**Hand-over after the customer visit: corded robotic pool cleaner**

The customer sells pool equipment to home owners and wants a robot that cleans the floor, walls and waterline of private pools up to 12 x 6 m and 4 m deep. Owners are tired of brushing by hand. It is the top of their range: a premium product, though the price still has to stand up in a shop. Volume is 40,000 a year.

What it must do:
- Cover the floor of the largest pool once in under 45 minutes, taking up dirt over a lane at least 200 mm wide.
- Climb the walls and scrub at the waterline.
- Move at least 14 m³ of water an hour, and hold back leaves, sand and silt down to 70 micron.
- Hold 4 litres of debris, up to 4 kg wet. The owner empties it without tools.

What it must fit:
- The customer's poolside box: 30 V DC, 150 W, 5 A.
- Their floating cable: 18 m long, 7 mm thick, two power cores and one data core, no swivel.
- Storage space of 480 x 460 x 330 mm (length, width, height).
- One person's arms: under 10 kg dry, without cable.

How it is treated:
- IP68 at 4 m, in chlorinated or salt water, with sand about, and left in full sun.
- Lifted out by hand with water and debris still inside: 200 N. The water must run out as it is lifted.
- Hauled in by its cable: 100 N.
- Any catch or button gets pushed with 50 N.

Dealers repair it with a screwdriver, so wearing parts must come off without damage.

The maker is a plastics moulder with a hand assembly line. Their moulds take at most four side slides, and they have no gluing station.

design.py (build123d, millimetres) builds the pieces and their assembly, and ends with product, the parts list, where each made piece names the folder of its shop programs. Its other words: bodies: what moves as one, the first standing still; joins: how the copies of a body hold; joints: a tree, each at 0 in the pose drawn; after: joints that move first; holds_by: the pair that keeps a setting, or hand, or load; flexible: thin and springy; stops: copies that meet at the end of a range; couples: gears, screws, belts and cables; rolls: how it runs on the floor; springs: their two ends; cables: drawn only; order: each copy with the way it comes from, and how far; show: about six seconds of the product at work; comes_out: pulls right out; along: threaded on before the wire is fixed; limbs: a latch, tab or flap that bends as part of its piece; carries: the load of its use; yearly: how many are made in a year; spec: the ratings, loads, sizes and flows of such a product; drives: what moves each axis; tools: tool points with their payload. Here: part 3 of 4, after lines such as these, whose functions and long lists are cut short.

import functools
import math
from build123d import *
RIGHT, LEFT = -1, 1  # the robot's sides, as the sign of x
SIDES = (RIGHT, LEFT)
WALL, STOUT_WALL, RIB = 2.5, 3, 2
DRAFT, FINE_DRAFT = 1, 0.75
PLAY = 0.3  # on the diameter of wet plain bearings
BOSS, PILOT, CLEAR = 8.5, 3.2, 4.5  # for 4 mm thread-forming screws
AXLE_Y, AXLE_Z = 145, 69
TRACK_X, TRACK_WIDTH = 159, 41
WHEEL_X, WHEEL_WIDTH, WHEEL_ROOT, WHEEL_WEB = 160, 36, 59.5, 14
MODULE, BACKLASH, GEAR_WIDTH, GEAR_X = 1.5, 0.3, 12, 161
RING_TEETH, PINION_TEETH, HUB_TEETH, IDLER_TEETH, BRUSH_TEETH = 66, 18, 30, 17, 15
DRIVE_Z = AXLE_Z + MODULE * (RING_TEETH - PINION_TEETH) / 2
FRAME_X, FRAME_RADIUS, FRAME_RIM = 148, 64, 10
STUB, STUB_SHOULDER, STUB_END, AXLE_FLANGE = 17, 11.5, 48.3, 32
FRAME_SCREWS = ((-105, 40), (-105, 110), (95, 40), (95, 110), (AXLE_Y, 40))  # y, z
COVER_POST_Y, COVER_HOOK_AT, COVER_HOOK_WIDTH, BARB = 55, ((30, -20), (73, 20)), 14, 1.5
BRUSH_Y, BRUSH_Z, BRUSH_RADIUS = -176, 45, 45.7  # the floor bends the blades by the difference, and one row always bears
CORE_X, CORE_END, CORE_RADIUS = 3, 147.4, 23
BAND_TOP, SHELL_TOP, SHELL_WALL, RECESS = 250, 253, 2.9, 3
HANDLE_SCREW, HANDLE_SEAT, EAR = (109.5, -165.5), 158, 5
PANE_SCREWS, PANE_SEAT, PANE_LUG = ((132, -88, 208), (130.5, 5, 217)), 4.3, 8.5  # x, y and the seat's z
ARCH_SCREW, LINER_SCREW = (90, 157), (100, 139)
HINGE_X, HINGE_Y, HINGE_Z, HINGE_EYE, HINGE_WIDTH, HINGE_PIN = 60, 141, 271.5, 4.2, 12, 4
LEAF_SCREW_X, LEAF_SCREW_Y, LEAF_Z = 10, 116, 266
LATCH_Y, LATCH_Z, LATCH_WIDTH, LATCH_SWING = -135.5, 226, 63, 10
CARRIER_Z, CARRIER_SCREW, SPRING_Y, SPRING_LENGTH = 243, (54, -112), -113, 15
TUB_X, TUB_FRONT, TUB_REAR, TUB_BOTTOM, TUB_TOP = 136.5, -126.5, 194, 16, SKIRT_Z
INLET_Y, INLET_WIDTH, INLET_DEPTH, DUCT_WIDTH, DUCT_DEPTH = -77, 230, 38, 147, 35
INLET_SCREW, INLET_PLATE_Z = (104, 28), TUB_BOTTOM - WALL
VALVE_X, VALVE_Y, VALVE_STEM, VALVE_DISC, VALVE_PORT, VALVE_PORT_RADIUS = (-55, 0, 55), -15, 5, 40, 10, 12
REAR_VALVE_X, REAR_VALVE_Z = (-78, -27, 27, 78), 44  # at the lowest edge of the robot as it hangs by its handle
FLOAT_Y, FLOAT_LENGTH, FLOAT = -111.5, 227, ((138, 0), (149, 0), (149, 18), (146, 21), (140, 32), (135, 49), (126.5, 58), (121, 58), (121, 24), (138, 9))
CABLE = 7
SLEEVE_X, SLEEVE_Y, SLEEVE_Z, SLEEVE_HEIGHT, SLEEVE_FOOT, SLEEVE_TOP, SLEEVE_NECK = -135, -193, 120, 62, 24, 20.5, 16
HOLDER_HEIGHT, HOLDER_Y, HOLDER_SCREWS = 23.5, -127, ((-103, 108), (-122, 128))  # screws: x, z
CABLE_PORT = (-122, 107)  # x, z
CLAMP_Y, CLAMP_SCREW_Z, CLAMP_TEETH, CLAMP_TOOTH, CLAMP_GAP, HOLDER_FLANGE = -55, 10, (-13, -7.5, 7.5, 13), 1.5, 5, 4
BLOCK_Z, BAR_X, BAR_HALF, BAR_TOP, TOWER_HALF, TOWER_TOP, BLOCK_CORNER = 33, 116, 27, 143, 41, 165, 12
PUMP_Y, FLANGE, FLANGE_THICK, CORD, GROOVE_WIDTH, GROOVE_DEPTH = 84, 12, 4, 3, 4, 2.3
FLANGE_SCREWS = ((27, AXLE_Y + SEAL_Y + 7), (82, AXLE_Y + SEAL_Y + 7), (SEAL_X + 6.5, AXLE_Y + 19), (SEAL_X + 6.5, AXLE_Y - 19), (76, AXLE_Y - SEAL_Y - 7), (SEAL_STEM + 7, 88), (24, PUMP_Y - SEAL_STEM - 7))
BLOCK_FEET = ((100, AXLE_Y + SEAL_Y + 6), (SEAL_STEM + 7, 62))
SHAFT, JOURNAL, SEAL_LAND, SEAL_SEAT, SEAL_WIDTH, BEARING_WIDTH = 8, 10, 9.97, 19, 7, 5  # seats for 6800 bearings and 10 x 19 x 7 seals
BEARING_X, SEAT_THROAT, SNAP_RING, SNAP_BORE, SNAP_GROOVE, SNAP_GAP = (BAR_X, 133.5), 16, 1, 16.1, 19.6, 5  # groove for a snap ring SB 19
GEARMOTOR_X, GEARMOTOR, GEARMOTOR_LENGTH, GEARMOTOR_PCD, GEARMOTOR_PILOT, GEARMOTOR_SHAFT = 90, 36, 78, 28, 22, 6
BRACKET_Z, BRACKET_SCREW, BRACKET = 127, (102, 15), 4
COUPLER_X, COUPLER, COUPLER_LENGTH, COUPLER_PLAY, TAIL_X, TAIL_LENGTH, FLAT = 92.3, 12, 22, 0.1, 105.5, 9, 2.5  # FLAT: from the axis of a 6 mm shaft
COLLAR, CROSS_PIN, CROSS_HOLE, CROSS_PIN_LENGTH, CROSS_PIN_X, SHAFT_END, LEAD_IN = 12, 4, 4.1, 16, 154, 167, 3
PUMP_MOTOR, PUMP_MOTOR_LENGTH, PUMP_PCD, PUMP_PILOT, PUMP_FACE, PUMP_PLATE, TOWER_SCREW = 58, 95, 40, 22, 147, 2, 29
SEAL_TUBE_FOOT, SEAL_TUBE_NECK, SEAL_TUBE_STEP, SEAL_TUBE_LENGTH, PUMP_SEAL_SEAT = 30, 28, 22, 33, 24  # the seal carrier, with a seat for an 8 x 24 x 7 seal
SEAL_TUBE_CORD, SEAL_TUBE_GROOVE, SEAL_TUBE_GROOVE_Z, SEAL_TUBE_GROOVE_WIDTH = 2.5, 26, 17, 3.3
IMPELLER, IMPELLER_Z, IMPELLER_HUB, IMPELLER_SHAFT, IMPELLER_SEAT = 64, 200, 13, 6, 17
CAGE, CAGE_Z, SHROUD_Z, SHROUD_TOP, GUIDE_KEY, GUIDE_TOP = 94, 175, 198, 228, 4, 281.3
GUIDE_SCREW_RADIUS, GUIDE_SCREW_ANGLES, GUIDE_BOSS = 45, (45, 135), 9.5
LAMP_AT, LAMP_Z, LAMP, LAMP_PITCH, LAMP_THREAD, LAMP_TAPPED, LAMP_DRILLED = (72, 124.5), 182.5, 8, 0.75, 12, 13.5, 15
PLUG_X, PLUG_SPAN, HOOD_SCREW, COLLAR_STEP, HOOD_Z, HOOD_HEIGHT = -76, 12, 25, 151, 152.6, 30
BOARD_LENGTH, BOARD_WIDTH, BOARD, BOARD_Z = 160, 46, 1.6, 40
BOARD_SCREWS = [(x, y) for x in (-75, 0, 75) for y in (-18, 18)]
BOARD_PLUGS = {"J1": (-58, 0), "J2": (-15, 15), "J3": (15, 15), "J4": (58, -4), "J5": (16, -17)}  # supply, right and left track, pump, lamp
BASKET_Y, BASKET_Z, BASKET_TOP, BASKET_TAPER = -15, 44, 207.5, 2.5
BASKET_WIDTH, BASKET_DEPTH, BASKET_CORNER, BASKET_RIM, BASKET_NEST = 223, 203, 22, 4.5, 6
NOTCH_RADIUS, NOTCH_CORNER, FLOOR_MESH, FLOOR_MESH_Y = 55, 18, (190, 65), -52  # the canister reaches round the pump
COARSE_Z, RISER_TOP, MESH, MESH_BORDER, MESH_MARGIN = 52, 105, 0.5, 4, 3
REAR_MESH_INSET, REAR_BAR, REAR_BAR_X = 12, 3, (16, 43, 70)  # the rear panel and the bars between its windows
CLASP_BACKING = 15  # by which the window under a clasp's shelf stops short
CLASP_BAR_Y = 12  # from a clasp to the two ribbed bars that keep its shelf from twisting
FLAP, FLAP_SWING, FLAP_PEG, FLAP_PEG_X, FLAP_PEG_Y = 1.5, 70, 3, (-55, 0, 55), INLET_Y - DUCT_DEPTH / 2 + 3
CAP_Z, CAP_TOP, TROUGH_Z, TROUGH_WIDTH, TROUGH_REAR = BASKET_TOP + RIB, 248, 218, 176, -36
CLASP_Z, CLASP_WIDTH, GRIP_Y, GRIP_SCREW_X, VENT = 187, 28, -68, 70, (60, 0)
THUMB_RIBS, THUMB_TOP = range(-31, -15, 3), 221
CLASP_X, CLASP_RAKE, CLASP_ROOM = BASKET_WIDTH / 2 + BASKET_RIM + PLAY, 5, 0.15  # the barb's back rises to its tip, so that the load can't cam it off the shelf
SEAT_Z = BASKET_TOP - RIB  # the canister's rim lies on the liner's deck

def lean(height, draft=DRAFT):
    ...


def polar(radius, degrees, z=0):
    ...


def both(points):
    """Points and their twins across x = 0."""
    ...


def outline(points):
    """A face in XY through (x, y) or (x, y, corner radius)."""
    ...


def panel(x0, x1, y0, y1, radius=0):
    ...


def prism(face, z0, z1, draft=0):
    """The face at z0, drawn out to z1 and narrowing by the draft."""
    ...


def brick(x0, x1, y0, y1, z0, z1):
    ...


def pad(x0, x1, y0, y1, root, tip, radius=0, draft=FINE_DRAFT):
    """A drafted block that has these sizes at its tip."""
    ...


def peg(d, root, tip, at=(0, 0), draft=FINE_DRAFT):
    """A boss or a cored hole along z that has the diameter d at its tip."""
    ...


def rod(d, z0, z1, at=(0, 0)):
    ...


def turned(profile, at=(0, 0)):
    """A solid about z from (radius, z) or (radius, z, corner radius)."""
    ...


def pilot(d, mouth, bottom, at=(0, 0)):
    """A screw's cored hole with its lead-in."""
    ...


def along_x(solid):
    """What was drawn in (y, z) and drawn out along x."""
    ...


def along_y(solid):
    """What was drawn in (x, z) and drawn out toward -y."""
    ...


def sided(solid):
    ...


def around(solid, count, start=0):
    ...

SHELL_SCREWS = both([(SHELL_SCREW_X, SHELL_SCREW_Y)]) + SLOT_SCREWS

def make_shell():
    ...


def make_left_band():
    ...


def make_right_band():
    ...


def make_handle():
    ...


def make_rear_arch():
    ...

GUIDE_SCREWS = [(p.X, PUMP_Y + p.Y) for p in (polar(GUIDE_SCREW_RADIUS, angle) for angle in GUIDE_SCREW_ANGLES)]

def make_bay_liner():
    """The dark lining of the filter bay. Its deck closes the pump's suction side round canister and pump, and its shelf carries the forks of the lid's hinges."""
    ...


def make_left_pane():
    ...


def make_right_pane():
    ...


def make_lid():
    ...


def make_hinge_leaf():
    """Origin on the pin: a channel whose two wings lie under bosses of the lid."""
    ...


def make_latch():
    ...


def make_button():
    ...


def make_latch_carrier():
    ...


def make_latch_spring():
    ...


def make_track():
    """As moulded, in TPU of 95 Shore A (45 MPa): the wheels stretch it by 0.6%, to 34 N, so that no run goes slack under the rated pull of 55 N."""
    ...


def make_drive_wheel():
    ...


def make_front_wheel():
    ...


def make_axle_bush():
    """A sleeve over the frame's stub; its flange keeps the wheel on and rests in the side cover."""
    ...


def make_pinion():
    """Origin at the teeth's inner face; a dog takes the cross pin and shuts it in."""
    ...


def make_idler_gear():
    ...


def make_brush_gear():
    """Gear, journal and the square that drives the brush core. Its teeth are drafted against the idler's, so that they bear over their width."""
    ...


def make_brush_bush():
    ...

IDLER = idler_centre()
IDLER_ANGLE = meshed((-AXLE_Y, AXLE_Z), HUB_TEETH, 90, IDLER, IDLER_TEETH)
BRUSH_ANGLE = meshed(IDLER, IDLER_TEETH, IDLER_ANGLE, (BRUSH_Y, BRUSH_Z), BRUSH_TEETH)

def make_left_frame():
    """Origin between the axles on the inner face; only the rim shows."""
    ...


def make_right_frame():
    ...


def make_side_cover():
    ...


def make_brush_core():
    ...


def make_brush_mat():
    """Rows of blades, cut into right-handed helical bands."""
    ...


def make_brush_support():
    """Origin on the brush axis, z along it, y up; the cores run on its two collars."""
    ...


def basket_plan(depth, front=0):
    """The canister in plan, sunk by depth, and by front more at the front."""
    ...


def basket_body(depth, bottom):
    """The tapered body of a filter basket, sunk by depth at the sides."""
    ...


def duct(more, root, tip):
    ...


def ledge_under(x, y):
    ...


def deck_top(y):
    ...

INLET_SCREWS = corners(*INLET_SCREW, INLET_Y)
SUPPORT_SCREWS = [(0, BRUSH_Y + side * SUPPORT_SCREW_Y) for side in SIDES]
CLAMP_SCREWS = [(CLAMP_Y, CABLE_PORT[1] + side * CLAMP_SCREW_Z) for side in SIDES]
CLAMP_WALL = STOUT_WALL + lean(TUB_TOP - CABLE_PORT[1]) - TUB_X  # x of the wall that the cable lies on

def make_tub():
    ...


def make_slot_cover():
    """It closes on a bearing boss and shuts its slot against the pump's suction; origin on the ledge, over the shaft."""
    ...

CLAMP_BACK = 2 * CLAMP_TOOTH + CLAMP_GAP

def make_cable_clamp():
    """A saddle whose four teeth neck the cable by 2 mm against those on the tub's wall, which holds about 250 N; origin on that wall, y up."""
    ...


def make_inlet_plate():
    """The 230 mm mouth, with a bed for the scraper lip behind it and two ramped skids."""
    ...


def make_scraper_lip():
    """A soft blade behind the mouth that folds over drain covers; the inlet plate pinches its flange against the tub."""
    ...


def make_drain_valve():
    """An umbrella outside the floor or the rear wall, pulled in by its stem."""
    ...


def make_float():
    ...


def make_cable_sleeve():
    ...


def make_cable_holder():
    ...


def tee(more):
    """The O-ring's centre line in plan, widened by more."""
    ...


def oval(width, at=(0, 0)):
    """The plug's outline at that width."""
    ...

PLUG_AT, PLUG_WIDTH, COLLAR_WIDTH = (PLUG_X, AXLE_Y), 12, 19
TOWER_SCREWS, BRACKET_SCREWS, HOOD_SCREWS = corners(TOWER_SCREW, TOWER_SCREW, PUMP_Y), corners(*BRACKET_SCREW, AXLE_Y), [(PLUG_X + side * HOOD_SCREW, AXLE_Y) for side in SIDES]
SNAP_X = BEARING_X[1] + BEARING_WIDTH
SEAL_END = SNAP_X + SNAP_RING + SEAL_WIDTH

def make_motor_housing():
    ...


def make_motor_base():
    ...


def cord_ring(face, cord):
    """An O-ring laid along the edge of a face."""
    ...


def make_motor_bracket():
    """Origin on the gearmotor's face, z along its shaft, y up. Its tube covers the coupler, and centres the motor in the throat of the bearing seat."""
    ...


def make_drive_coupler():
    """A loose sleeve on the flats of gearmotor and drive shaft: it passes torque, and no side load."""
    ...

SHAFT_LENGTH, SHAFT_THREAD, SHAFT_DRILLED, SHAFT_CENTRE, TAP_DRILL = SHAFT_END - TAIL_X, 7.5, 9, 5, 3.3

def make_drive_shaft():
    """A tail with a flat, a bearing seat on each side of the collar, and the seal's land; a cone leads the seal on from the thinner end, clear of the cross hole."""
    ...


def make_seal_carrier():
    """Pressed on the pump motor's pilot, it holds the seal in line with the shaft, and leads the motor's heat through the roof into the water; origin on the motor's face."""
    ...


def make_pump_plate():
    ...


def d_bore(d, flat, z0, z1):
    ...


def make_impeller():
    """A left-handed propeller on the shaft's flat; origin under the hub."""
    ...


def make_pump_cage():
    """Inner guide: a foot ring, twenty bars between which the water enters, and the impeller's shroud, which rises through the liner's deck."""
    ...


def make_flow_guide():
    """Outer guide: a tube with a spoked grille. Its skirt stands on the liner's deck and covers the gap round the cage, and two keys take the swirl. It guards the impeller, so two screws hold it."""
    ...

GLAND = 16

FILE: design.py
GLAND_WASHER, GLAND_WASHER_THICK, GLAND_SEAT = 20, 1.5, 1.2  # the washer that seals the gland's thread, as sold and as squeezed
GLAND_Z = HOOD_Z + HOOD_HEIGHT + GLAND_SEAT


def make_plug_hood():
    """It squeezes the O-ring on the collar's step and carries the gland."""
    with BuildPart() as hood:
        with BuildSketch():
            SlotCenterToCenter(2 * HOOD_SCREW, 11)
            add(oval(COLLAR_WIDTH + 9))
            with Locations(*both([(HOOD_SCREW, 0)])):
                Circle(CLEAR / 2, mode=Mode.SUBTRACT)
        extrude(amount=STOUT_WALL)
        add([prism(oval(COLLAR_WIDTH + 5.4), 1, HOOD_HEIGHT - 6, DRAFT), peg(GLAND + 5.5, HOOD_HEIGHT - 7, HOOD_HEIGHT)])
        add([prism(oval(COLLAR_WIDTH + 0.4), 0, HOOD_HEIGHT - 8.5, DRAFT), rod(GLAND, HOOD_HEIGHT - 9, HOOD_HEIGHT)], mode=Mode.SUBTRACT)
    return hood.part


def make_board():
    with BuildPart() as board:
        with BuildSketch():
            RectangleRounded(BOARD_LENGTH, BOARD_WIDTH, 2)
            with Locations(*BOARD_SCREWS):
                Circle(1.6, mode=Mode.SUBTRACT)
        extrude(amount=BOARD)
    return board.part


# ---------------------------------------------------------------- filter canister

FRONT, LEFT_WALL, BOTTOM, RIGHT_WALL = range(4)


def mesh_place(nest, bottom, face):
    """A mesh panel's place: x along it, y up or forward, z outward from the wall's inner face."""
    if face == BOTTOM:
        return Pos(0, FLOOR_MESH_Y + FLOOR_MESH[1], bottom + WALL) * Rot(180, 0, 0)
    reach = (BASKET_DEPTH if face == FRONT else BASKET_WIDTH) / 2 - nest - WALL - lean(CAP_Z - bottom - MESH_MARGIN, BASKET_TAPER)
    return Pos(0, BASKET_Y) * Rot(0, 0, 90 * face) * Pos(0, -reach, bottom + MESH_MARGIN) * Rot(90 + BASKET_TAPER, 0, 0)


def mesh_size(bottom, face):
    """Width and height of a panel."""
    width = BASKET_WIDTH if face == FRONT else BASKET_DEPTH
    return FLOOR_MESH if face == BOTTOM else (width - 2 * BASKET_CORNER - 1, BASKET_TOP - bottom - 2 * MESH_MARGIN)


def mesh_panel(bottom, face):
    with BuildPart() as mesh:
        with BuildSketch():
            RectangleRounded(*mesh_size(bottom, face), 2, align=(Align.CENTER, Align.MIN))
        extrude(amount=MESH)
    return mesh.part


def rear_span(nest, bottom):
    """Half the width, the foot and the top of the rear panel."""
    return BASKET_WIDTH / 2 - nest - REAR_MESH_INSET, bottom + MESH_MARGIN, BASKET_TOP - MESH_MARGIN


def rear_mesh(nest, bottom):
    """The panel that follows the rear wall round the pump."""
    half, foot, top = rear_span(nest, bottom)
    with BuildPart() as mesh:
        add(basket_body(nest + WALL - MESH, bottom) & brick(-half, half, 0, BASKET_DEPTH, foot, top))
        add(basket_body(nest + WALL, bottom), mode=Mode.SUBTRACT)
    return mesh.part


def rear_windows(nest, bottom):
    """Narrow, so that the bars hold the mesh to its curve."""
    half, foot, top = rear_span(nest, bottom)
    edges = sorted(side * x for side in SIDES for x in (half - MESH_BORDER, *(at + way * REAR_BAR / 2 for at in REAR_BAR_X for way in SIDES)))
    return [along_y(prism(panel(x0, x1, foot + MESH_BORDER, top - MESH_BORDER, 3), -BASKET_Y - BASKET_DEPTH / 2, 0, 0.55)) for x0, x1 in zip(edges[::2], edges[1::2])]


def make_fine_front_mesh():
    return mesh_panel(BASKET_Z, FRONT)


def make_fine_side_mesh():
    return mesh_panel(BASKET_Z, LEFT_WALL)


def make_fine_floor_mesh():
    return mesh_panel(BASKET_Z, BOTTOM)


def make_fine_rear_mesh():
    return rear_mesh(0, BASKET_Z)


def make_coarse_front_mesh():
    return mesh_panel(COARSE_Z, FRONT)


def make_coarse_side_mesh():
    return mesh_panel(COARSE_Z, LEFT_WALL)


def make_coarse_floor_mesh():
    return mesh_panel(COARSE_Z, BOTTOM)


def make_coarse_rear_mesh():
    return rear_mesh(BASKET_NEST, COARSE_Z)


def basket_frame(nest, bottom, top, rim, backing=0):
    """A tapered frame with a rim; its windows are closed by the mesh that it is moulded over."""
    with BuildPart() as frame:
        add(basket_body(nest, bottom) & brick(-150, 150, -150, 150, bottom, top))
        add(prism(basket_plan(-rim), top - RIB, top))
        add(basket_body(nest + WALL, bottom + WALL), mode=Mode.SUBTRACT)
        cuts = [rear_mesh(nest, bottom), *rear_windows(nest, bottom)]
        for face in range(4):
            width, height = mesh_size(bottom, face)
            step = (width - 2 * MESH_BORDER + 4) / 3
            bar, short = (CLASP_BAR_Y, backing) if backing and face in (LEFT_WALL, RIGHT_WALL) else (0.5 * step, 0)
            spans = ((-1.5 * step, -bar, height), (-bar, bar, height - short), (bar, 1.5 * step, height))
            windows = [prism(panel(x0 + 2, x1 - 2, MESH_BORDER, end - MESH_BORDER, 3), WALL + 1, 0, 4) for x0, x1, end in spans]
            cuts += [mesh_place(nest, bottom, face) * cut for cut in (*windows, prism(panel(-width / 2, width / 2, 0, height, 2), -1, MESH))]
        add(cuts, mode=Mode.SUBTRACT)
    return frame.part


def make_fine_basket():
    with BuildPart() as basket:  # 60 micron
        add(basket_frame(0, BASKET_Z, BASKET_TOP, BASKET_RIM, CLASP_BACKING))
        # collar over the tub's spigot, and the shelves that the cover's clasps catch
        add(duct(2 * WALL + 0.4, BASKET_Z + 1, COARSE_Z - PLAY))
        add(duct(WALL + 0.4, BASKET_Z, COARSE_Z), mode=Mode.SUBTRACT)
        add(sided(along_x(pad(BASKET_Y - CLASP_WIDTH / 2, BASKET_Y + CLASP_WIDTH / 2, CLASP_Z, CLASP_Z + WALL, BASKET_WIDTH / 2 - 2, BASKET_WIDTH / 2 + BASKET_RIM))))
        # ribs tie each shelf to the rim and run down its two bars to a lead-in above the floor
        wall, foot = BASKET_WIDTH / 2, BASKET_WIDTH / 2 - lean(CAP_Z - BASKET_Z, BASKET_TAPER)
        side = outline([(foot - 1, BASKET_Z + 4), (foot + RIB, BASKET_Z + 6), (wall + BASKET_RIM, CLASP_Z), (wall + BASKET_RIM, SEAT_Z), (wall - 1, SEAT_Z)])
        for y in (BASKET_Y - CLASP_BAR_Y, BASKET_Y + CLASP_BAR_Y):
            add(sided(Pos(0, y) * along_y(prism(side, -RIB, RIB)) & along_x(pad(y - 0.8, y + 0.8, BASKET_Z, CAP_Z, foot - 2, wall + BASKET_RIM))))
    return basket.part


def make_coarse_basket():
    front = INLET_Y - DUCT_DEPTH / 2
    with BuildPart() as basket:  # 150 micron
        add(basket_frame(BASKET_NEST, COARSE_Z, CAP_Z, BASKET_RIM - 2))
        # riser, with a ledge for the flap and holes for its pegs
        add(duct(WALL, COARSE_Z + 1, RISER_TOP))
        add(duct(0, COARSE_Z, RISER_TOP - WALL), mode=Mode.SUBTRACT)
        add(prism(panel(1 - DUCT_WIDTH / 2, DUCT_WIDTH / 2 - 1, front + 7, front + DUCT_DEPTH - 1, 3), RISER_TOP - WALL, RISER_TOP), mode=Mode.SUBTRACT)
        add([rod(FLAP_PEG, RISER_TOP - WALL, RISER_TOP, (x, FLAP_PEG_Y)) for x in FLAP_PEG_X], mode=Mode.SUBTRACT)
    return basket.part


FLAP_WIDTH, FLAP_FRONT, FLAP_REAR = DUCT_WIDTH + 2 * WALL, INLET_Y - DUCT_DEPTH / 2 - WALL, INLET_Y + DUCT_DEPTH / 2 + WALL


def make_inlet_flap():
    """A leaf that the inflow lifts; its three barbed pegs are pulled through the riser's ledge."""
    stem, under = FLAP_PEG / 2, RISER_TOP - WALL
    barbed = [(0, RISER_TOP), (stem, RISER_TOP), (stem, under), (stem + 0.5, under), (stem + 0.5, under - 0.6), (1, under - 3), (0.9, under - 6), (0, under - 6)]
    with BuildPart() as flap:
        with BuildSketch(Plane.XY.offset(RISER_TOP)):
            add(panel(-FLAP_WIDTH / 2, FLAP_WIDTH / 2, FLAP_FRONT, FLAP_REAR, 4))
        extrude(amount=FLAP)
        add([turned(barbed, (x, FLAP_PEG_Y)) for x in FLAP_PEG_X])
    return flap.part


def cap_body(depth):
    """The canister cover's dome, with the trough for the hand."""
    rows = ((CAP_Z, 0, 0), (CAP_Z + 12, 0.6, 2), (CAP_TOP - 12, 1.4, 12), (CAP_TOP - 4 - depth / 2, 3, 25), (CAP_TOP - depth, 7, 38))  # z, set in all round, and more at the front
    rings = [(Pos(0, 0, z) * basket_plan(depth + inset, front)).outer_wire() for z, inset, front in rows]
    trough = pad(-TROUGH_WIDTH / 2 - depth, TROUGH_WIDTH / 2 + depth, -160, TROUGH_REAR + depth, CAP_TOP + 2, TROUGH_Z - depth, 14 + depth, 6)
    return Solid.make_loft(rings, ruled=True) - trough


def clasp_windows(bottom):
    return sided(pad(CLASP_X - 2.4, CLASP_X + 0.3, BASKET_Y - 7, BASKET_Y + 7, CAP_Z + 4, bottom))


def make_canister_cover():
    x = BASKET_WIDTH / 2 + BASKET_RIM
    with BuildPart() as cover:
        add([cap_body(0), prism(basket_plan(-BASKET_RIM), CAP_Z, CAP_Z + WALL)])
        # clasps, each under a window that lets its barb out of the mould
        tip, low = x - BARB, CLASP_Z - CLASP_ROOM
        barb = outline([(CLASP_X + 1, low - lean(CLASP_X + 1 - tip, CLASP_RAKE)), (tip, low), (tip, low - 1), (CLASP_X + 0.4, low - 6), (CLASP_X + 1, low - 6)])
        add(sided(brick(x - 1, CLASP_X + 2.6, BASKET_Y - CLASP_WIDTH / 2, BASKET_Y + CLASP_WIDTH / 2, CAP_Z, CAP_Z + WALL)))
        add(sided(pad(CLASP_X + 0.35, CLASP_X + 2.1, BASKET_Y + 1 - CLASP_WIDTH / 2, BASKET_Y - 1 + CLASP_WIDTH / 2, CAP_Z + 1, CLASP_Z - 9)))
        add(sided(Pos(0, BASKET_Y) * along_y(prism(barb, -7, 7))))
        add([cap_body(WALL), *clasp_windows(CLASP_Z + 0.3), *(rod(CLEAR, TROUGH_Z - 4, TROUGH_Z, at) for at in both([(GRIP_SCREW_X, GRIP_Y)]))], mode=Mode.SUBTRACT)
        # ribs for finger and thumb
        add([rib for y in THUMB_RIBS for rib in sided(pad(BASKET_WIDTH / 2 - 2, BASKET_WIDTH / 2 + 0.3, y - 0.6, y + 0.6, CAP_Z + 1, THUMB_TOP))])
        # vents that let the air out as the robot sinks
        add([rod(2, CAP_TOP - WALL, CAP_TOP, at) for at in both([VENT])], mode=Mode.SUBTRACT)
        # ribs that centre it in the coarse basket
        inside = BASKET_NEST + WALL + 0.5
        ribs = [pad(BASKET_WIDTH / 2 - inside - 5, BASKET_WIDTH / 2 - inside, y - 0.8, y + 0.8, CAP_TOP, CAP_Z - 4) for y in (BASKET_Y - 50, BASKET_Y + 60)]
        ribs += [pad(x - 0.8, x + 0.8, BASKET_Y + side * (BASKET_DEPTH / 2 - inside), BASKET_Y + side * (BASKET_DEPTH / 2 - inside - 5), CAP_TOP, CAP_Z - 4) for x, side in ((50, -1), (82, 1))]
        add([twin for rib in ribs for twin in sided(rib - (brick(-150, 150, -150, 150, CAP_Z + 1, 260) - cap_body(1.2)))])
    return cover.part


def make_canister_handle():
    top, half = CAP_TOP + 2, TROUGH_WIDTH / 2 - 2
    with BuildPart() as handle:
        bar = pad(-half, half, GRIP_Y - 10, GRIP_Y + 10, top - 10, top, 5, 2)
        add(bar.fillet(3.5, bar.edges().group_by(Axis.Z)[-1]))
        add(pad(WALL - half, half - WALL, GRIP_Y - 10 + WALL, GRIP_Y + 10 - WALL, top - 10, top - WALL, 2.5, 2), mode=Mode.SUBTRACT)
        for x, y in both([(GRIP_SCREW_X, GRIP_Y)]):
            add([peg(BOSS, top - 1, TROUGH_Z, (x, y)), pad(x - 0.8, x + 0.8, y - 7.7, y + 7.7, top - 2, TROUGH_Z)])
            add(pilot(PILOT, TROUGH_Z, top - WALL, (x, y)), mode=Mode.SUBTRACT)
    return handle.part


# ---------------------------------------------------------------- bought parts

def screw(d, length, head, high, point):
    """A pan head screw with a cross recess; the shank points to -z."""
    with BuildPart() as pan:
        add(turned([(0, -length), (0.1 * d if point else 0.39 * d, -length), (d / 2, -length + (0.8 if point else 0.12) * d), (d / 2, 0), (head / 2, 0), (head / 2, 0.55 * high), (head / 3, high), (0, high)]))
        add([brick(-a * d, a * d, -b * d, b * d, 0.45 * high, high) for a, b in ((0.5, 0.1), (0.1, 0.5))], mode=Mode.SUBTRACT)
    return pan.part


def dowel(d, length):
    with BuildPart() as pin:
        Cylinder(d / 2, length, align=(Align.CENTER, Align.CENTER, Align.MIN))
        chamfer(pin.edges().filter_by(GeomType.CIRCLE), d / 10)
    return pin.part


def ring(bore, outside, width):
    with BuildPart() as annulus:
        with BuildSketch():
            Circle(outside / 2)
            Circle(bore / 2, mode=Mode.SUBTRACT)
        extrude(amount=width)
    return annulus.part


def make_snap_ring():
    with BuildPart() as clip:
        add(ring(SNAP_BORE, SNAP_GROOVE, SNAP_RING))
        add(brick(-SNAP_GAP / 2, SNAP_GAP / 2, 0, SNAP_GROOVE, 0, SNAP_RING), mode=Mode.SUBTRACT)
    return clip.part


def lip_seal(shaft, seat):
    """Twin lips; the open side, toward +z, faces the water."""
    lip, rim = shaft / 2, seat / 2
    with BuildPart() as seal:
        add(turned([(lip, 0.5), (lip + 1.7, 0.5), (lip + 2, 0), (rim, 0), (rim, SEAL_WIDTH), (rim - 1.5, SEAL_WIDTH), (rim - 1.5, 2), (lip + 1.8, 2), (lip + 1.8, 6), (lip, 6), (lip, 5), (lip + 0.8, 3), (lip, 1)]))
    return seal.part


GEARMOTOR_SCREWS = [polar(GEARMOTOR_PCD / 2, 45 + 90 * k) for k in range(4)]
PUMP_SCREWS = [polar(PUMP_PCD / 2, 90 * k) for k in range(4)]


def make_gearmotor():
    """Origin on its mounting face."""
    radius = GEARMOTOR / 2
    with BuildPart() as case:
        add(turned([(0, 2 - GEARMOTOR_LENGTH), (radius - 0.2, 2 - GEARMOTOR_LENGTH, 1), (radius - 0.2, -27), (radius, -27), (radius, 0), (GEARMOTOR_PILOT / 2, 0), (GEARMOTOR_PILOT / 2, 2), (0, 2)]))
        add([brick(x - 1.4, x + 1.4, -0.3, 0.3, -GEARMOTOR_LENGTH - 1, 3 - GEARMOTOR_LENGTH) for x in (-13, 13)])
        add([rod(GEARMOTOR_SHAFT + 0.06, -20, 2), *(rod(3, -7, 0, tuple(p)) for p in GEARMOTOR_SCREWS)], mode=Mode.SUBTRACT)
    return case.part


def make_gearmotor_shaft():
    with BuildPart() as shaft:
        add([rod(GEARMOTOR_SHAFT, -19.8, 2.2), d_bore(GEARMOTOR_SHAFT - 0.02, FLAT, 2.2, 15)])
    return shaft.part


def make_pump_motor():
    """Origin on its mounting face."""
    radius = PUMP_MOTOR / 2
    with BuildPart() as case:
        add(turned([(0, -PUMP_MOTOR_LENGTH), (radius, -PUMP_MOTOR_LENGTH, 3), (radius, 0, 1), (PUMP_PILOT / 2, 0), (PUMP_PILOT / 2, 4), (0, 4)]))
        add([brick(x - 2.4, x + 2.4, 17.6, 18.4, -PUMP_MOTOR_LENGTH - 6, 1 - PUMP_MOTOR_LENGTH) for x in (-9, 9)])
        add([rod(SHAFT + 0.06, 8 - PUMP_MOTOR_LENGTH, 4), rod(42, 16 - PUMP_MOTOR_LENGTH, -16), *(rod(4, -9, 0, tuple(p)) for p in PUMP_SCREWS)], mode=Mode.SUBTRACT)
    return case.part


ROTOR_END = IMPELLER_Z + IMPELLER_SEAT - PUMP_FACE


def make_pump_rotor():
    """A cone leads the seal on to its shaft; the impeller bears on the shaft's end."""
    foot, neck = 8.2 - PUMP_MOTOR_LENGTH, IMPELLER_Z - PUMP_FACE - 0.5
    with BuildPart() as rotor:
        add(turned([(0, foot), (SHAFT / 2, foot), (SHAFT / 2, neck - LEAD_IN), (IMPELLER_SHAFT / 2, neck), (0, neck)]))
        add([rod(41, 17 - PUMP_MOTOR_LENGTH, -17), d_bore(IMPELLER_SHAFT, FLAT, neck, ROTOR_END)])
        add(rod(3, ROTOR_END - 8, ROTOR_END), mode=Mode.SUBTRACT)
    return rotor.part

def make_socket():
    """Three pins in a keyed body, with a sprung catch on each long side."""
    with BuildPart() as socket:
        add([prism(oval(PLUG_WIDTH), -6, 0), prism(oval(PLUG_WIDTH + 3), 0, 3), brick(4, 6, 4, 5.5, 3, 8), *(rod(2.5, -10, 11, (x, 0)) for x in (-7, 0, 7))])
        half = PLUG_WIDTH / 2
        catch = outline([(half - 1, -3.2), (half + 0.6, -3.2), (half + 0.6, -3.7), (half, -6), (half - 1, -6)])
        add(around(brick(-5, 5, half - 2, half - 1, -6, 0) + [brick(side * 4, side * 5, half - 2, half + 1, -6, 0) for side in SIDES], 2), mode=Mode.SUBTRACT)
        add(around(along_x(prism(catch, -4, 4)), 2))
    return socket.part


def make_plug():
    with BuildPart() as plug:
        add(prism(oval(PLUG_WIDTH + 2.6), 3, 21))
        add([brick(3.8, 6.2, 3.8, 5.7, 3, 8.5), *(rod(2.5, 3, 11.5, (x, 0)) for x in (-7, 0, 7))], mode=Mode.SUBTRACT)
    return plug.part


def make_gland():
    with BuildPart() as gland:  # M16 x 1.5
        add(turned([(0, -8), (GLAND / 2, -8), (GLAND / 2, 0), (7.6, 0), (7.6, 5.5), (10.6, 5.5), (10.6, 19), (10, 20), (7.6, 25), (0, 25)]))
        with BuildSketch():
            RegularPolygon(9.5, 6, major_radius=False)
        extrude(amount=3.5)
        add(rod(CABLE, -8, 25), mode=Mode.SUBTRACT)
    return gland.part


def make_lamp():
    with BuildPart() as lamp:
        add(turned([(0, -LAMP_THREAD), (LAMP / 2, -LAMP_THREAD), (LAMP / 2, 0), (5.5, 0), (5.5, 1.5), (2.5, 1.5), (2.5, 24, 2), (0, 24)]))
    return lamp.part


# ---------------------------------------------------------------- assembly

def outward(side, x, y, z, angle=90):
    """A place on one side: z points outward and y up; angle, from +y toward +z, is where the piece's y then points."""
    return Plane((side * x, y, z), x_dir=(0, side, 0), z_dir=(side, 0, 0)).location * Rot(0, 0, side * (angle - 90))


def upright(at, z):
    return Pos(at[0], at[1], z)


def inverted(at, z):
    return Pos(at[0], at[1], z) * Rot(180, 0, 0)


def on_gear(side, x, centre, angle):
    """A gear with a tooth on its +x, which is to stand at that angle."""
    return outward(side, x, *centre) * Rot(0, 0, 90 + side * (angle - 90))


def copies(name, count, first=1):
    return [f"{name}-{k}" for k in range(first, first + count)]


BRUSH_TURN, CORE_TURN = {RIGHT: 7, LEFT: 13}, {RIGHT: 0, LEFT: 180}  # teeth by which each gear stands turned, and degrees of the core on its square: at rest the brush lies on two rows
UP, DOWN, FORWARD, BACK = [0, 0, 1], [0, 0, -1], [0, -1, 0], [0, 1, 0]

if __name__ == "__main__":
    screw_4x12, screw_4x16, screw_3x8 = screw(4, 12, 7.6, 3.3, True), screw(4, 16, 7.6, 3.3, True), screw(3, 8, 5.7, 2.5, True)
    screw_3x10, screw_3x12, screw_4x20 = screw(3, 10, 5.7, 2.5, True), screw(3, 12, 5.7, 2.5, True), screw(4, 20, 7.6, 3.3, True)
    screw_4x35, screw_m3x8, screw_m4x8, slot_cover = screw(4, 35, 7.6, 3.3, True), screw(3, 8, 5.6, 2.4, False), screw(4, 8, 8, 3.1, False), make_slot_cover()
    track, drive_wheel, front_wheel, axle_bush, side_cover = make_track(), make_drive_wheel(), make_front_wheel(), make_axle_bush(), make_side_cover()
    pinion, idler_gear, brush_gear, brush_bush, brush_core, brush_mat = make_pinion(), make_idler_gear(), make_brush_gear(), make_brush_bush(), make_brush_core(), make_brush_mat()
    gearmotor, gearmotor_shaft, motor_bracket, drive_shaft, coupler = make_gearmotor(), make_gearmotor_shaft(), make_motor_bracket(), make_drive_shaft(), make_drive_coupler()
    shaft_seal, snap_ring = lip_seal(SEAL_LAND, SEAL_SEAT), make_snap_ring()
    outer_ring, inner_ring = ring(13.5, SEAL_SEAT, BEARING_WIDTH), ring(JOURNAL, 12.9, BEARING_WIDTH)
    cross_pin, hinge_pin, hinge_leaf, drain_valve, foam = dowel(CROSS_PIN, CROSS_PIN_LENGTH), dowel(HINGE_PIN, 20), make_hinge_leaf(), make_drain_valve(), make_float()
    fine_front, fine_side, fine_floor = make_fine_front_mesh(), make_fine_side_mesh(), make_fine_floor_mesh()
    coarse_front, coarse_side, coarse_floor = make_coarse_front_mesh(), make_coarse_side_mesh(), make_coarse_floor_mesh()
    on_drive = lambda side, x: outward(side, x, AXLE_Y, DRIVE_Z)
    on_brush = lambda side, x: on_gear(side, x, (BRUSH_Y, BRUSH_Z), BRUSH_ANGLE) * Rot(0, 0, 360 * BRUSH_TURN[side] / BRUSH_TEETH)
    valve_places = [Pos(x, VALVE_Y, TUB_BOTTOM) for x in VALVE_X] + [Pos(x, TUB_REAR - lean(TUB_TOP - REAR_VALVE_Z), REAR_VALVE_Z) * Rot(90 - DRAFT, 0, 0) for x in REAR_VALVE_X]
    axles = [(side, y) for side in SIDES for y in (AXLE_Y, -AXLE_Y)]
    pump, leaf_screws = (0, PUMP_Y), [(hinge * HINGE_X + side * LEAF_SCREW_X, LEAF_SCREW_Y) for hinge in SIDES for side in SIDES]

    assembly = Compound(children=[
        Location() * make_tub(),  # Chassis tub-1
        Location() * make_inlet_plate(),  # Inlet plate-1
        Location() * make_scraper_lip(),  # Scraper lip-1
        *[inverted(at, INLET_PLATE_Z) * screw_4x12 for at in INLET_SCREWS],  # Inlet screw
        *[place * drain_valve for place in valve_places],  # Drain valve
        *[Plane((0, FLOAT_Y + FLOAT_LENGTH / 2, TUB_TOP), x_dir=(side, 0, 0), z_dir=(0, -side, 0)).location * foam for side in SIDES],  # Float
        Pos(SLEEVE_X, SLEEVE_Y, SLEEVE_Z) * make_cable_holder(),  # Cable holder-1
        Pos(SLEEVE_X, SLEEVE_Y, SLEEVE_Z) * make_cable_sleeve(),  # Cable sleeve-1
        *[Pos(x, TUB_FRONT + STOUT_WALL + lean(TUB_TOP - z) + 0.07, z) * Rot(-90, 0, 0) * screw_4x12 for x, z in HOLDER_SCREWS],  # Holder screw
        outward(LEFT, CLAMP_WALL, CLAMP_Y, CABLE_PORT[1]) * make_cable_clamp(),  # Cable clamp-1
        *[outward(LEFT, CLAMP_WALL + CLAMP_BACK + STOUT_WALL, *at) * screw_4x20 for at in CLAMP_SCREWS],  # Clamp screw
        *[Pos(0, AXLE_Y, TUB_TOP) * Rot(0, 0, 90 - 90 * side) * slot_cover for side in SIDES],  # Slot cover

        Location() * make_motor_housing(),  # Motor housing-1
        Location() * make_motor_base(),  # Motor base-1
        Pos(0, 0, BLOCK_Z - GROOVE_DEPTH / 2) * cord_ring(tee(0), CORD),  # Housing O-ring-1
        *[upright(at, BLOCK_Z + FLANGE_THICK) * screw_4x12 for at in both(FLANGE_SCREWS)],  # Flange screw
        *[inverted(at, TUB_BOTTOM) * screw_4x12 for at in both(BLOCK_FEET)],  # Block screw
        Pos(0, AXLE_Y, BOARD_Z) * make_board(),  # Control board-1
        *[Pos(x, AXLE_Y + y, BOARD_Z + BOARD) * screw_3x8 for x, y in BOARD_SCREWS],  # Board screw
        *[on_drive(side, GEARMOTOR_X) * gearmotor for side in SIDES],  # Gearmotor
        *[on_drive(side, GEARMOTOR_X) * gearmotor_shaft for side in SIDES],  # Gearmotor output
        *[on_drive(side, GEARMOTOR_X) * motor_bracket for side in SIDES],  # Motor bracket
        *[on_drive(side, GEARMOTOR_X + BRACKET) * Pos(at) * screw_m3x8 for side in SIDES for at in GEARMOTOR_SCREWS],  # Gearmotor screw
        *[inverted(at, BRACKET_Z - STOUT_WALL - 0.1) * screw_4x12 for at in sorted(BRACKET_SCREWS)],  # Bracket screw
        *[on_drive(side, COUPLER_X) * coupler for side in SIDES],  # Drive coupler
        *[on_drive(side, TAIL_X) * drive_shaft for side in SIDES],  # Drive shaft
        *[on_drive(side, x) * outer_ring for x in BEARING_X for side in SIDES],  # Bearing outer ring
        *[on_drive(side, x) * inner_ring for x in BEARING_X for side in SIDES],  # Bearing inner ring
        *[on_drive(side, SNAP_X) * snap_ring for side in SIDES],  # Snap ring
        *[on_drive(side, SEAL_END - SEAL_WIDTH) * shaft_seal for side in SIDES],  # Shaft seal
        upright(pump, PUMP_FACE) * make_seal_carrier(),  # Seal carrier-1
        upright(pump, PUMP_FACE + SEAL_TUBE_LENGTH - SEAL_WIDTH - 1) * lip_seal(SHAFT, PUMP_SEAL_SEAT),  # Pump seal-1
        upright(pump, PUMP_FACE + SEAL_TUBE_GROOVE_Z + SEAL_TUBE_GROOVE_WIDTH / 2) * Torus((SEAL_TUBE_GROOVE + SEAL_TUBE_FOOT) / 4, SEAL_TUBE_CORD / 2),  # Carrier O-ring-1
        upright(pump, PUMP_FACE) * make_pump_motor(),  # Pump motor-1
        upright(pump, PUMP_FACE) * make_pump_rotor(),  # Pump rotor-1
        upright(pump, PUMP_FACE) * make_pump_plate(),  # Pump plate-1
        *[upright(pump, PUMP_FACE + PUMP_PLATE) * Pos(at) * screw_m4x8 for at in PUMP_SCREWS],  # Pump motor screw
        *[inverted(at, PUMP_FACE) * screw_4x12 for at in TOWER_SCREWS],  # Pump plate screw
        upright(pump, IMPELLER_Z) * make_impeller(),  # Impeller-1
        upright(pump, IMPELLER_Z + IMPELLER_SEAT + WALL) * screw_m3x8,  # Impeller screw-1
        Pos(*pump) * make_pump_cage(),  # Pump cage-1
        *[upright(at, CAGE_Z + STOUT_WALL) * screw_4x12 for at in TOWER_SCREWS],  # Cage screw
        Pos(*pump) * make_flow_guide(),  # Flow guide-1
        *[upright(at, SEAT_Z + GUIDE_BOSS + WALL) * screw_4x12 for at in GUIDE_SCREWS],  # Guide screw
        upright(LAMP_AT, LAMP_Z) * make_lamp(),  # Canister lamp-1
        upright(PLUG_AT, BAR_TOP) * make_socket(),  # Cable socket-1
        upright(PLUG_AT, BAR_TOP) * make_plug(),  # Cable plug-1
        upright(PLUG_AT, (COLLAR_STEP + HOOD_Z) / 2) * cord_ring(oval(COLLAR_WIDTH + 2), 2),  # Hood O-ring-1
        upright(PLUG_AT, HOOD_Z) * make_plug_hood(),  # Plug hood-1
        *[upright(at, HOOD_Z + STOUT_WALL) * screw_4x12 for at in HOOD_SCREWS],  # Hood screw
        upright(PLUG_AT, GLAND_Z - (GLAND_SEAT + GLAND_WASHER_THICK) / 2) * ring(GLAND, GLAND_WASHER, GLAND_WASHER_THICK),  # Gland washer-1
        upright(PLUG_AT, GLAND_Z) * make_gland(),  # Cable gland-1

        outward(RIGHT, FRAME_X, 0, AXLE_Z) * make_right_frame(),  # Right frame-1
        outward(LEFT, FRAME_X, 0, AXLE_Z) * make_left_frame(),  # Left frame-1
        *[outward(side, FRAME_X + STOUT_WALL, *at) * screw_4x12 for side in SIDES for at in FRAME_SCREWS],  # Frame screw
        *[Pos(side * CROSS_PIN_X, AXLE_Y + CROSS_PIN_LENGTH / 2, DRIVE_Z) * Rot(90, 0, 0) * cross_pin for side in SIDES],  # Cross pin
        *[on_drive(side, GEAR_X) * pinion for side in SIDES],  # Pinion
        *[on_drive(side, SHAFT_END + WALL) * screw_m4x8 for side in SIDES],  # Pinion screw
        *[outward(side, WHEEL_X, AXLE_Y, AXLE_Z) * drive_wheel for side in SIDES],  # Drive wheel
        *[outward(side, WHEEL_X, -AXLE_Y, AXLE_Z) * front_wheel for side in SIDES],  # Front wheel
        *[outward(side, FRAME_X + STUB_SHOULDER, y, AXLE_Z) * axle_bush for side, y in axles],  # Axle bush
        *[outward(side, FRAME_X + STUB_END + WALL, y, AXLE_Z) * screw_4x12 for side, y in axles],  # Axle screw
        *[outward(LEFT, x, 0, AXLE_Z) * track for x in (-TRACK_X - TRACK_WIDTH, TRACK_X)],  # Track
        *[outward(side, FRAME_X, 0, AXLE_Z) * side_cover for side in SIDES],  # Side cover
        *[on_gear(side, GEAR_X, IDLER, IDLER_ANGLE) * idler_gear for side in SIDES],  # Idler gear
        *[on_brush(side, GEAR_X) * brush_gear for side in SIDES],  # Brush gear
        *[outward(side, FRAME_X, BRUSH_Y, BRUSH_Z) * brush_bush for side in SIDES],  # Brush bush
        *[on_brush(side, CORE_END + 1) * screw_4x20 for side in SIDES],  # Brush screw
        *[on_brush(side, CORE_X) * Rot(0, 0, CORE_TURN[side]) * brush_core for side in SIDES],  # Brush core
        *[on_brush(side, CORE_X) * Rot(0, 0, CORE_TURN[side]) * brush_mat for side in SIDES],  # Brush mat
        outward(LEFT, 0, BRUSH_Y, BRUSH_Z) * make_brush_support(),  # Brush support-1
        *[upright(at, deck_top(at[1] + 3)) * screw_4x12 for at in SUPPORT_SCREWS],  # Support screw

        Location() * make_shell(),  # Shell-1
        *[inverted(at, ledge_under(*at) - 0.03) * screw_4x35 for at in SHELL_SCREWS],  # Shell screw
        Location() * make_handle(),  # Handle-1
        Location() * make_right_band(),  # Right band-1
        Location() * make_left_band(),  # Left band-1
        *[inverted(at, HANDLE_SEAT - SHELL_WALL) * screw_4x16 for at in both([HANDLE_SCREW])],  # Handle screw
        Location() * make_right_pane(),  # Right pane-1
        Location() * make_left_pane(),  # Left pane-1
        *[inverted((x, y), z - PANE_SEAT) * screw_3x12 for x, y, z in both(PANE_SCREWS)],  # Pane screw
        Location() * make_rear_arch(),  # Rear arch-1
        *[inverted(at, SHELL_TOP - SHELL_WALL) * screw_4x16 for at in both([ARCH_SCREW])],  # Arch screw
        Location() * make_bay_liner(),  # Bay liner-1
        *[inverted(at, SHELL_TOP - SHELL_WALL) * screw_4x12 for at in both([LINER_SCREW])],  # Liner screw
        Location() * make_lid(),  # Lid-1
        *[Pos(side * HINGE_X, HINGE_Y, HINGE_Z) * hinge_leaf for side in SIDES],  # Hinge leaf
        *[inverted(at, LEAF_Z - WALL) * screw_3x10 for at in leaf_screws],  # Leaf screw
        *[outward(side, HINGE_X - 10, HINGE_Y, HINGE_Z) * hinge_pin for side in SIDES],  # Hinge pin
        Location() * make_latch_carrier(),  # Latch carrier-1
        *[inverted(at, CARRIER_Z - WALL) * screw_3x10 for at in both([CARRIER_SCREW])],  # Carrier screw
        Location() * make_latch(),  # Latch-1
        Location() * make_button(),  # Button-1
        outward(LEFT, -35, LATCH_Y, LATCH_Z) * dowel(HINGE_PIN, 70),  # Latch pin-1
        Pos(0, SPRING_Y, CARRIER_Z) * make_latch_spring(),  # Latch spring-1

        Location() * make_fine_basket(),  # Fine basket-1
        mesh_place(0, BASKET_Z, FRONT) * fine_front,  # Fine front mesh-1
        *[mesh_place(0, BASKET_Z, face) * fine_side for face in (RIGHT_WALL, LEFT_WALL)],  # Fine side mesh
        mesh_place(0, BASKET_Z, BOTTOM) * fine_floor,  # Fine floor mesh-1
        Location() * make_fine_rear_mesh(),  # Fine rear mesh-1
        Location() * make_coarse_basket(),  # Coarse basket-1
        mesh_place(BASKET_NEST, COARSE_Z, FRONT) * coarse_front,  # Coarse front mesh-1
        *[mesh_place(BASKET_NEST, COARSE_Z, face) * coarse_side for face in (RIGHT_WALL, LEFT_WALL)],  # Coarse side mesh
        mesh_place(BASKET_NEST, COARSE_Z, BOTTOM) * coarse_floor,  # Coarse floor mesh-1
        Location() * make_coarse_rear_mesh(),  # Coarse rear mesh-1
        Location() * make_inlet_flap(),  # Inlet flap-1
        Location() * make_canister_cover(),  # Canister cover-1
        Location() * make_canister_handle(),  # Canister handle-1
        *[inverted(at, TROUGH_Z - WALL) * screw_4x16 for at in both([(GRIP_SCREW_X, GRIP_Y)])],  # Grip screw
    ])


# ---------------------------------------------------------------- the product

def made(name, material, finish, **more):
    return {name: {"folder": name.lower().replace(" ", "_"), "material": material, "finish": finish, **more}}


def bought(standard, *names, **more):
    return {name: {"bought": standard, "finish": "stainless steel", "material": "stainless steel 316", **more} for name in names}


def tapped(d, pitch, places, start, end):
    return [{"male": False, "d": d, "pitch": pitch, "from": [p.X, p.Y, start], "to": [p.X, p.Y, end]} for p in places]


def put(names, way=None, travel=0, **more):
    return {"put": [names] if isinstance(names, str) else names, **({"from": way, "travel": travel} if way else {}), **more}


def lead(d, finish, *points):
    return {"d": d, "finish": finish, "through": [["chassis", list(at), list(way)] for at, way in points]}


TEAL, WHITE, GREY, BLACK, CHARCOAL, NATURAL = "#1790a6 plastic", "white plastic", "#b4b5b9 plastic", "black plastic", "#2b2c2e plastic", "#ecebe4 plastic"
GAUZE = "#707274 fabric"
GEARMOTOR_NAME = "geared DC motor 36 mm 24 V 15 W, 51:1, 100 rpm, 1.2 N m"
PUMP_MOTOR_NAME = "brushed DC motor 58 mm 30 V 100 W, 2800 rpm, 0.28 N m, on ball bearings, with thermal cut-out"
CONNECTOR_NAME = "three-pole DC power supply connector 30 V 10 A IP68"
SIDE_NAMES = ((RIGHT, "right", 1), (LEFT, "left", 2))
DRIVE_RATIO = RING_TEETH / PINION_TEETH
BOARD_TOP = BOARD_Z + BOARD


def plug_lead(plug, pin, pitch):
    x, y = BOARD_PLUGS[plug]
    return (x + pin * pitch, AXLE_Y + y, BOARD_TOP), UP


def service_loop(side, y, near, far):
    """Slack over the board, so that the leads are plugged in while the base lies beside the housing."""
    low, high = BOARD_TOP + 20, BOARD_TOP + 36
    return ((near, y, low), (side, 0, 0)), ((far, y, low), (side, 0, 0)), ((far + side * 8, y, (low + high) / 2), UP), ((far, y, high), (-side, 0, 0))


def drive_steps(side, n):
    """The bearings are pressed on the shaft at the bench; it slides in from outside, and ring and seal follow it."""
    out, inward = [side, 0, 0], [-side, 0, 0]
    bearing = lambda k: [f"Bearing outer ring-{k}", f"Bearing inner ring-{k}"]
    return [{"group": f"shaft {n}", "steps": [put(f"Drive shaft-{n}"), put(bearing(n), inward, 20), put(bearing(n + 2), out, 40)]},
            put(f"@shaft {n}", out, 45), put(f"Snap ring-{n}", out, 32), put(f"Shaft seal-{n}", out, 32),
            {"group": f"drive {n}", "steps": [put([f"Gearmotor-{n}", f"Gearmotor output-{n}"]), put(f"Motor bracket-{n}", out, 25), put(copies("Gearmotor screw", 4, 4 * n - 3), out, 30),
                                              put(f"Drive coupler-{n}", out, 30)]},
            put(f"@drive {n}", path=[[-side * 15, 0, 0], [0, 0, -110]]), put(copies("Bracket screw", 2, 2 * n - 1), DOWN, 110)]


def side_steps(side, name, n):
    out = [side, 0, 0]
    return [put(f"{name.title()} frame-1", out, 40), put(copies("Frame screw", len(FRAME_SCREWS), len(FRAME_SCREWS) * (n - 1) + 1), out, 70), put(f"Brush bush-{n}", out, 60),
            put(f"Brush gear-{n}", out, 70), put(f"Brush screw-{n}", out, 80), put(f"Idler gear-{n}", out, 50),
            put(f"Cross pin-{n}", path=[[0, 16, 0], [side * 50, 0, 0]]), put(f"Pinion-{n}", out, 65), put(f"Pinion screw-{n}", out, 50),
            put([f"Drive wheel-{n}", f"Front wheel-{n}"], out, 50), put(copies("Axle bush", 2, 2 * n - 1), out, 50), put(copies("Axle screw", 2, 2 * n - 1), out, 20),
            put(f"Track-{n}", out, 50), put(f"Side cover-{n}", out, 65)]


FLOOR_VALVES, REAR_VALVES = copies("Drain valve", len(VALVE_X)), copies("Drain valve", len(REAR_VALVE_X), len(VALVE_X) + 1)
FINE_MESH, COARSE_MESH = ([f"{grade} front mesh-1", *copies(f"{grade} side mesh", 2), f"{grade} floor mesh-1", f"{grade} rear mesh-1"] for grade in ("Fine", "Coarse"))

product = {
    "name": "Robotic pool cleaner",
    "yearly": 40000,
    "pieces": {
        **made("Shell", "ASA", TEAL), **made("Handle", "ASA", WHITE), **made("Right band", "ASA", WHITE), **made("Left band", "ASA", WHITE), **made("Rear arch", "ASA", WHITE),
        **made("Lid", "PC", "clear"), **made("Right pane", "PC", "clear"), **made("Left pane", "PC", "clear"),
        **made("Bay liner", "PP-GF30", CHARCOAL), **made("Hinge leaf", "PBT-GF30", CHARCOAL), **made("Latch carrier", "acetal (POM)", BLACK), **made("Latch", "acetal (POM)", BLACK), **made("Button", "ASA", "#f6a917 plastic", set=True),
        **made("Latch spring", "stainless steel 304", "stainless steel"),
        **made("Chassis tub", "PP-GF30", CHARCOAL), **made("Inlet plate", "PP", CHARCOAL), **made("Scraper lip", "silicone", "black rubber"), **made("Drain valve", "silicone", "black rubber"), **made("Slot cover", "PP", CHARCOAL),
        **made("Float", "foam", "grey foam"),  # rigid and closed-cell, for 4 m of water
        **made("Cable holder", "PP-GF30", BLACK), **made("Cable sleeve", "TPU", "black rubber"), **made("Cable clamp", "PP-GF30", BLACK),
        **made("Right frame", "PP-GF30", CHARCOAL), **made("Left frame", "PP-GF30", CHARCOAL), **made("Side cover", "ASA", GREY), **made("Track", "TPU", "black rubber"),
        **made("Drive wheel", "PP", CHARCOAL), **made("Front wheel", "acetal (POM)", CHARCOAL), **made("Axle bush", "HDPE", NATURAL),
        **made("Pinion", "acetal (POM)", NATURAL), **made("Idler gear", "PBT-GF30", CHARCOAL), **made("Brush gear", "acetal (POM)", NATURAL), **made("Brush bush", "HDPE", BLACK),
        **made("Brush core", "PP", CHARCOAL), **made("Brush mat", "TPE", "#9c9896 plastic"), **made("Brush support", "acetal (POM)", BLACK),
        **made("Motor housing", "PP-GF30", BLACK, threads=tapped(LAMP, LAMP_PITCH, [Vector(LAMP_AT)], LAMP_Z, LAMP_Z - LAMP_TAPPED)),
        **made("Motor base", "PP-GF30", BLACK), **made("Motor bracket", "PA6-GF30", BLACK),
        **made("Drive shaft", "stainless steel 316", "stainless steel", threads=tapped(4, 0.7, [Vector()], SHAFT_LENGTH, SHAFT_LENGTH - SHAFT_THREAD)),
        **made("Drive coupler", "sintered steel", "steel"), **made("Seal carrier", "brass C360", "brass"),
        **made("Pump plate", "galvanised steel DX51D", "zinc steel"), **made("Impeller", "PP-GF30", BLACK), **made("Pump cage", "PP", CHARCOAL), **made("Flow guide", "PP", CHARCOAL),
        **made("Plug hood", "PP-GF30", BLACK, threads=tapped(GLAND, 1.5, [Vector()], HOOD_HEIGHT, HOOD_HEIGHT - 8.5)), **made("Control board", "FR4", "green"),
        **made("Fine basket", "PP", CHARCOAL), **made("Coarse basket", "PP", CHARCOAL), **made("Inlet flap", "silicone", "black rubber"),
        **made("Fine front mesh", "fabric", GAUZE), **made("Fine side mesh", "fabric", GAUZE), **made("Fine floor mesh", "fabric", GAUZE), **made("Fine rear mesh", "fabric", GAUZE),  # woven polyester, 60 micron
        **made("Coarse front mesh", "fabric", GAUZE), **made("Coarse side mesh", "fabric", GAUZE), **made("Coarse floor mesh", "fabric", GAUZE), **made("Coarse rear mesh", "fabric", GAUZE),  # woven polyester, 150 micron
        **made("Canister cover", "PP", CHARCOAL), **made("Canister handle", "PP", "#4a4b4e plastic"),
        **bought("TAPPING 4x12", "Inlet screw", "Holder screw", "Flange screw", "Block screw", "Bracket screw", "Pump plate screw", "Cage screw", "Hood screw", "Frame screw", "Axle screw", "Support screw", "Liner screw", "Guide screw"),
        **bought("TAPPING 4x16", "Handle screw", "Arch screw", "Grip screw"), **bought("TAPPING 4x20", "Clamp screw", "Brush screw"), **bought("TAPPING 4x35", "Shell screw"),
        **bought("TAPPING 3x8", "Board screw"), **bought("TAPPING 3x10", "Leaf screw", "Carrier screw"), **bought("TAPPING 3x12", "Pane screw"),
        # machine screws are bought with a locking patch on the thread
        **bought("ISO7045 M3x8", "Gearmotor screw", "Impeller screw"), **bought("ISO7045 M4x8", "Pump motor screw", "Pinion screw"),
        **bought("ISO2338 4x16", "Cross pin"),
        # one end of these pins is knurled to 4.3 and bites into the plastic; they are drawn plain
        **bought("knurled pin 4 x 20 A4", "Hinge pin", grams=2), **bought("knurled pin 4 x 70 A4", "Latch pin", grams=7),
        "Bearing outer ring": {"bought": "BEARING 6800"}, "Bearing inner ring": {"bought": "BEARING 6800"}, "Cable gland": {"bought": "GLAND M16", "finish": BLACK},
        "Shaft seal": {"bought": "twin-lip shaft seal 10 x 19 x 7 NBR", "material": "rubber NBR", "finish": "black rubber", "grams": 3},
        "Pump seal": {"bought": "twin-lip shaft seal 8 x 24 x 7 NBR", "material": "rubber NBR", "finish": "black rubber", "grams": 5},
        "Snap ring": {"bought": "snap ring for bores SB 19", "material": "stainless spring steel 301", "finish": "stainless steel", "grams": 0.7, "flexible": True},
        "Carrier O-ring": {"bought": "O-ring 25.5 x 2.5 NBR", "material": "rubber NBR", "finish": "black rubber", "grams": 0.5},
        "Housing O-ring": {"bought": "O-ring 216 x 3 NBR", "material": "rubber NBR", "finish": "black rubber", "grams": 6},
        "Hood O-ring": {"bought": "O-ring 26 x 2 NBR", "material": "rubber NBR", "finish": "black rubber", "grams": 0.4},
        "Gland washer": {"bought": "sealing washer for M16 cable glands, 16 x 20 x 1.5 NBR", "material": "rubber NBR", "finish": "black rubber", "grams": 0.2},
        "Gearmotor": {"bought": GEARMOTOR_NAME, "material": "steel", "finish": "zinc steel", "grams": 370, "threads": tapped(3, 0.5, GEARMOTOR_SCREWS, 0, -7)},
        "Gearmotor output": {"bought": GEARMOTOR_NAME, "material": "steel", "finish": "steel", "grams": 10},
        "Pump motor": {"bought": PUMP_MOTOR_NAME, "material": "steel", "finish": "zinc steel", "grams": 620, "threads": tapped(4, 0.7, PUMP_SCREWS, 0, -9)},
        "Pump rotor": {"bought": PUMP_MOTOR_NAME, "material": "stainless steel 316", "finish": "stainless steel", "grams": 380, "threads": tapped(3, 0.5, [Vector()], ROTOR_END, ROTOR_END - 8)},
        "Cable socket": {"bought": CONNECTOR_NAME + ", snap-in panel socket", "material": "PBT-GF30", "finish": BLACK, "grams": 7},
        "Cable plug": {"bought": CONNECTOR_NAME + ", plug with click-in crimp contacts", "material": "PBT-GF30", "finish": BLACK, "grams": 9},
        "Canister lamp": {"bought": "screw-in LED lamp M8 x 0.75 with bonded seal and 5 mm light pipe, white, 3 V 20 mA, IP68", "material": "PC", "finish": "clear", "grams": 2,
                          "threads": [{"male": True, "d": LAMP, "pitch": LAMP_PITCH, "from": [0, 0, 0], "to": [0, 0, -LAMP_THREAD]}]},
    },
    "bodies": {
        "chassis": ["Chassis tub-1"],
        **{f"{name} {body}": [f"{piece}-{n}" for piece in pieces] + [f"Bearing inner ring-{n + 2}"] * (body == "pinion") for _, name, n in SIDE_NAMES for body, pieces in (
            ("drive wheel", ["Drive wheel"]), ("front wheel", ["Front wheel"]), ("idler", ["Idler gear"]), ("brush", ["Brush gear", "Brush screw", "Brush core", "Brush mat"]),
            ("pinion", ["Gearmotor output", "Drive coupler", "Drive shaft", "Bearing inner ring", "Cross pin", "Pinion", "Pinion screw"]))},
        "impeller": ["Pump rotor-1", "Impeller-1", "Impeller screw-1"],
        "lid": ["Lid-1", *copies("Hinge leaf", 2), *copies("Leaf screw", 4), "Latch carrier-1", *copies("Carrier screw", 2), "Latch pin-1", "Latch spring-1"],
        "latch": ["Latch-1", "Button-1"],
        "canister": ["Fine basket-1", "Coarse basket-1", *FINE_MESH, *COARSE_MESH, "Inlet flap-1", "Canister cover-1", "Canister handle-1", *copies("Grip screw", 2)],
    },
    "joins": [
        # the seals' rubber rims are 0.25 oversize as sold; they are drawn at the seat's size
        *[[name, "Motor housing-1", "press"] for name in copies("Shaft seal", 2)], ["Pump seal-1", "Seal carrier-1", "press"],
        ["Seal carrier-1", "Pump motor-1", "press"], *[[name, "Motor housing-1", "snap"] for name in copies("Snap ring", 2)],
        ["Cable plug-1", "Cable socket-1", "press"],  # a mated connector, held down by the cable in its gland
        ["Cable socket-1", "Motor housing-1", "snap"], ["Cable sleeve-1", "Cable holder-1", "snap"],
        *[[name, "Chassis tub-1", "snap"] for name in FLOOR_VALVES + REAR_VALVES],
        # the bush's flange is also captive between frame and gear; the mat is stretched over two keys
        *[join for _, name, n in SIDE_NAMES for join in (
            [f"Bearing inner ring-{n}", f"Drive shaft-{n}", "press"], [f"Bearing inner ring-{n + 2}", f"Drive shaft-{n}", "press"], [f"Brush bush-{n}", f"{name.title()} frame-1", "press"],
            [f"Brush mat-{n}", f"Brush core-{n}", "press"], [f"Side cover-{n}", f"{name.title()} frame-1", "snap"], [f"Hinge pin-{n}", "Bay liner-1", "press"])],
        ["Latch pin-1", "Latch carrier-1", "press"], ["Button-1", "Latch-1", "stake"], ["Inlet flap-1", "Coarse basket-1", "snap"], ["Canister cover-1", "Fine basket-1", "snap"],
        *[["Fine basket-1", name, "overmould"] for name in FINE_MESH], *[["Coarse basket-1", name, "overmould"] for name in COARSE_MESH],
    ],
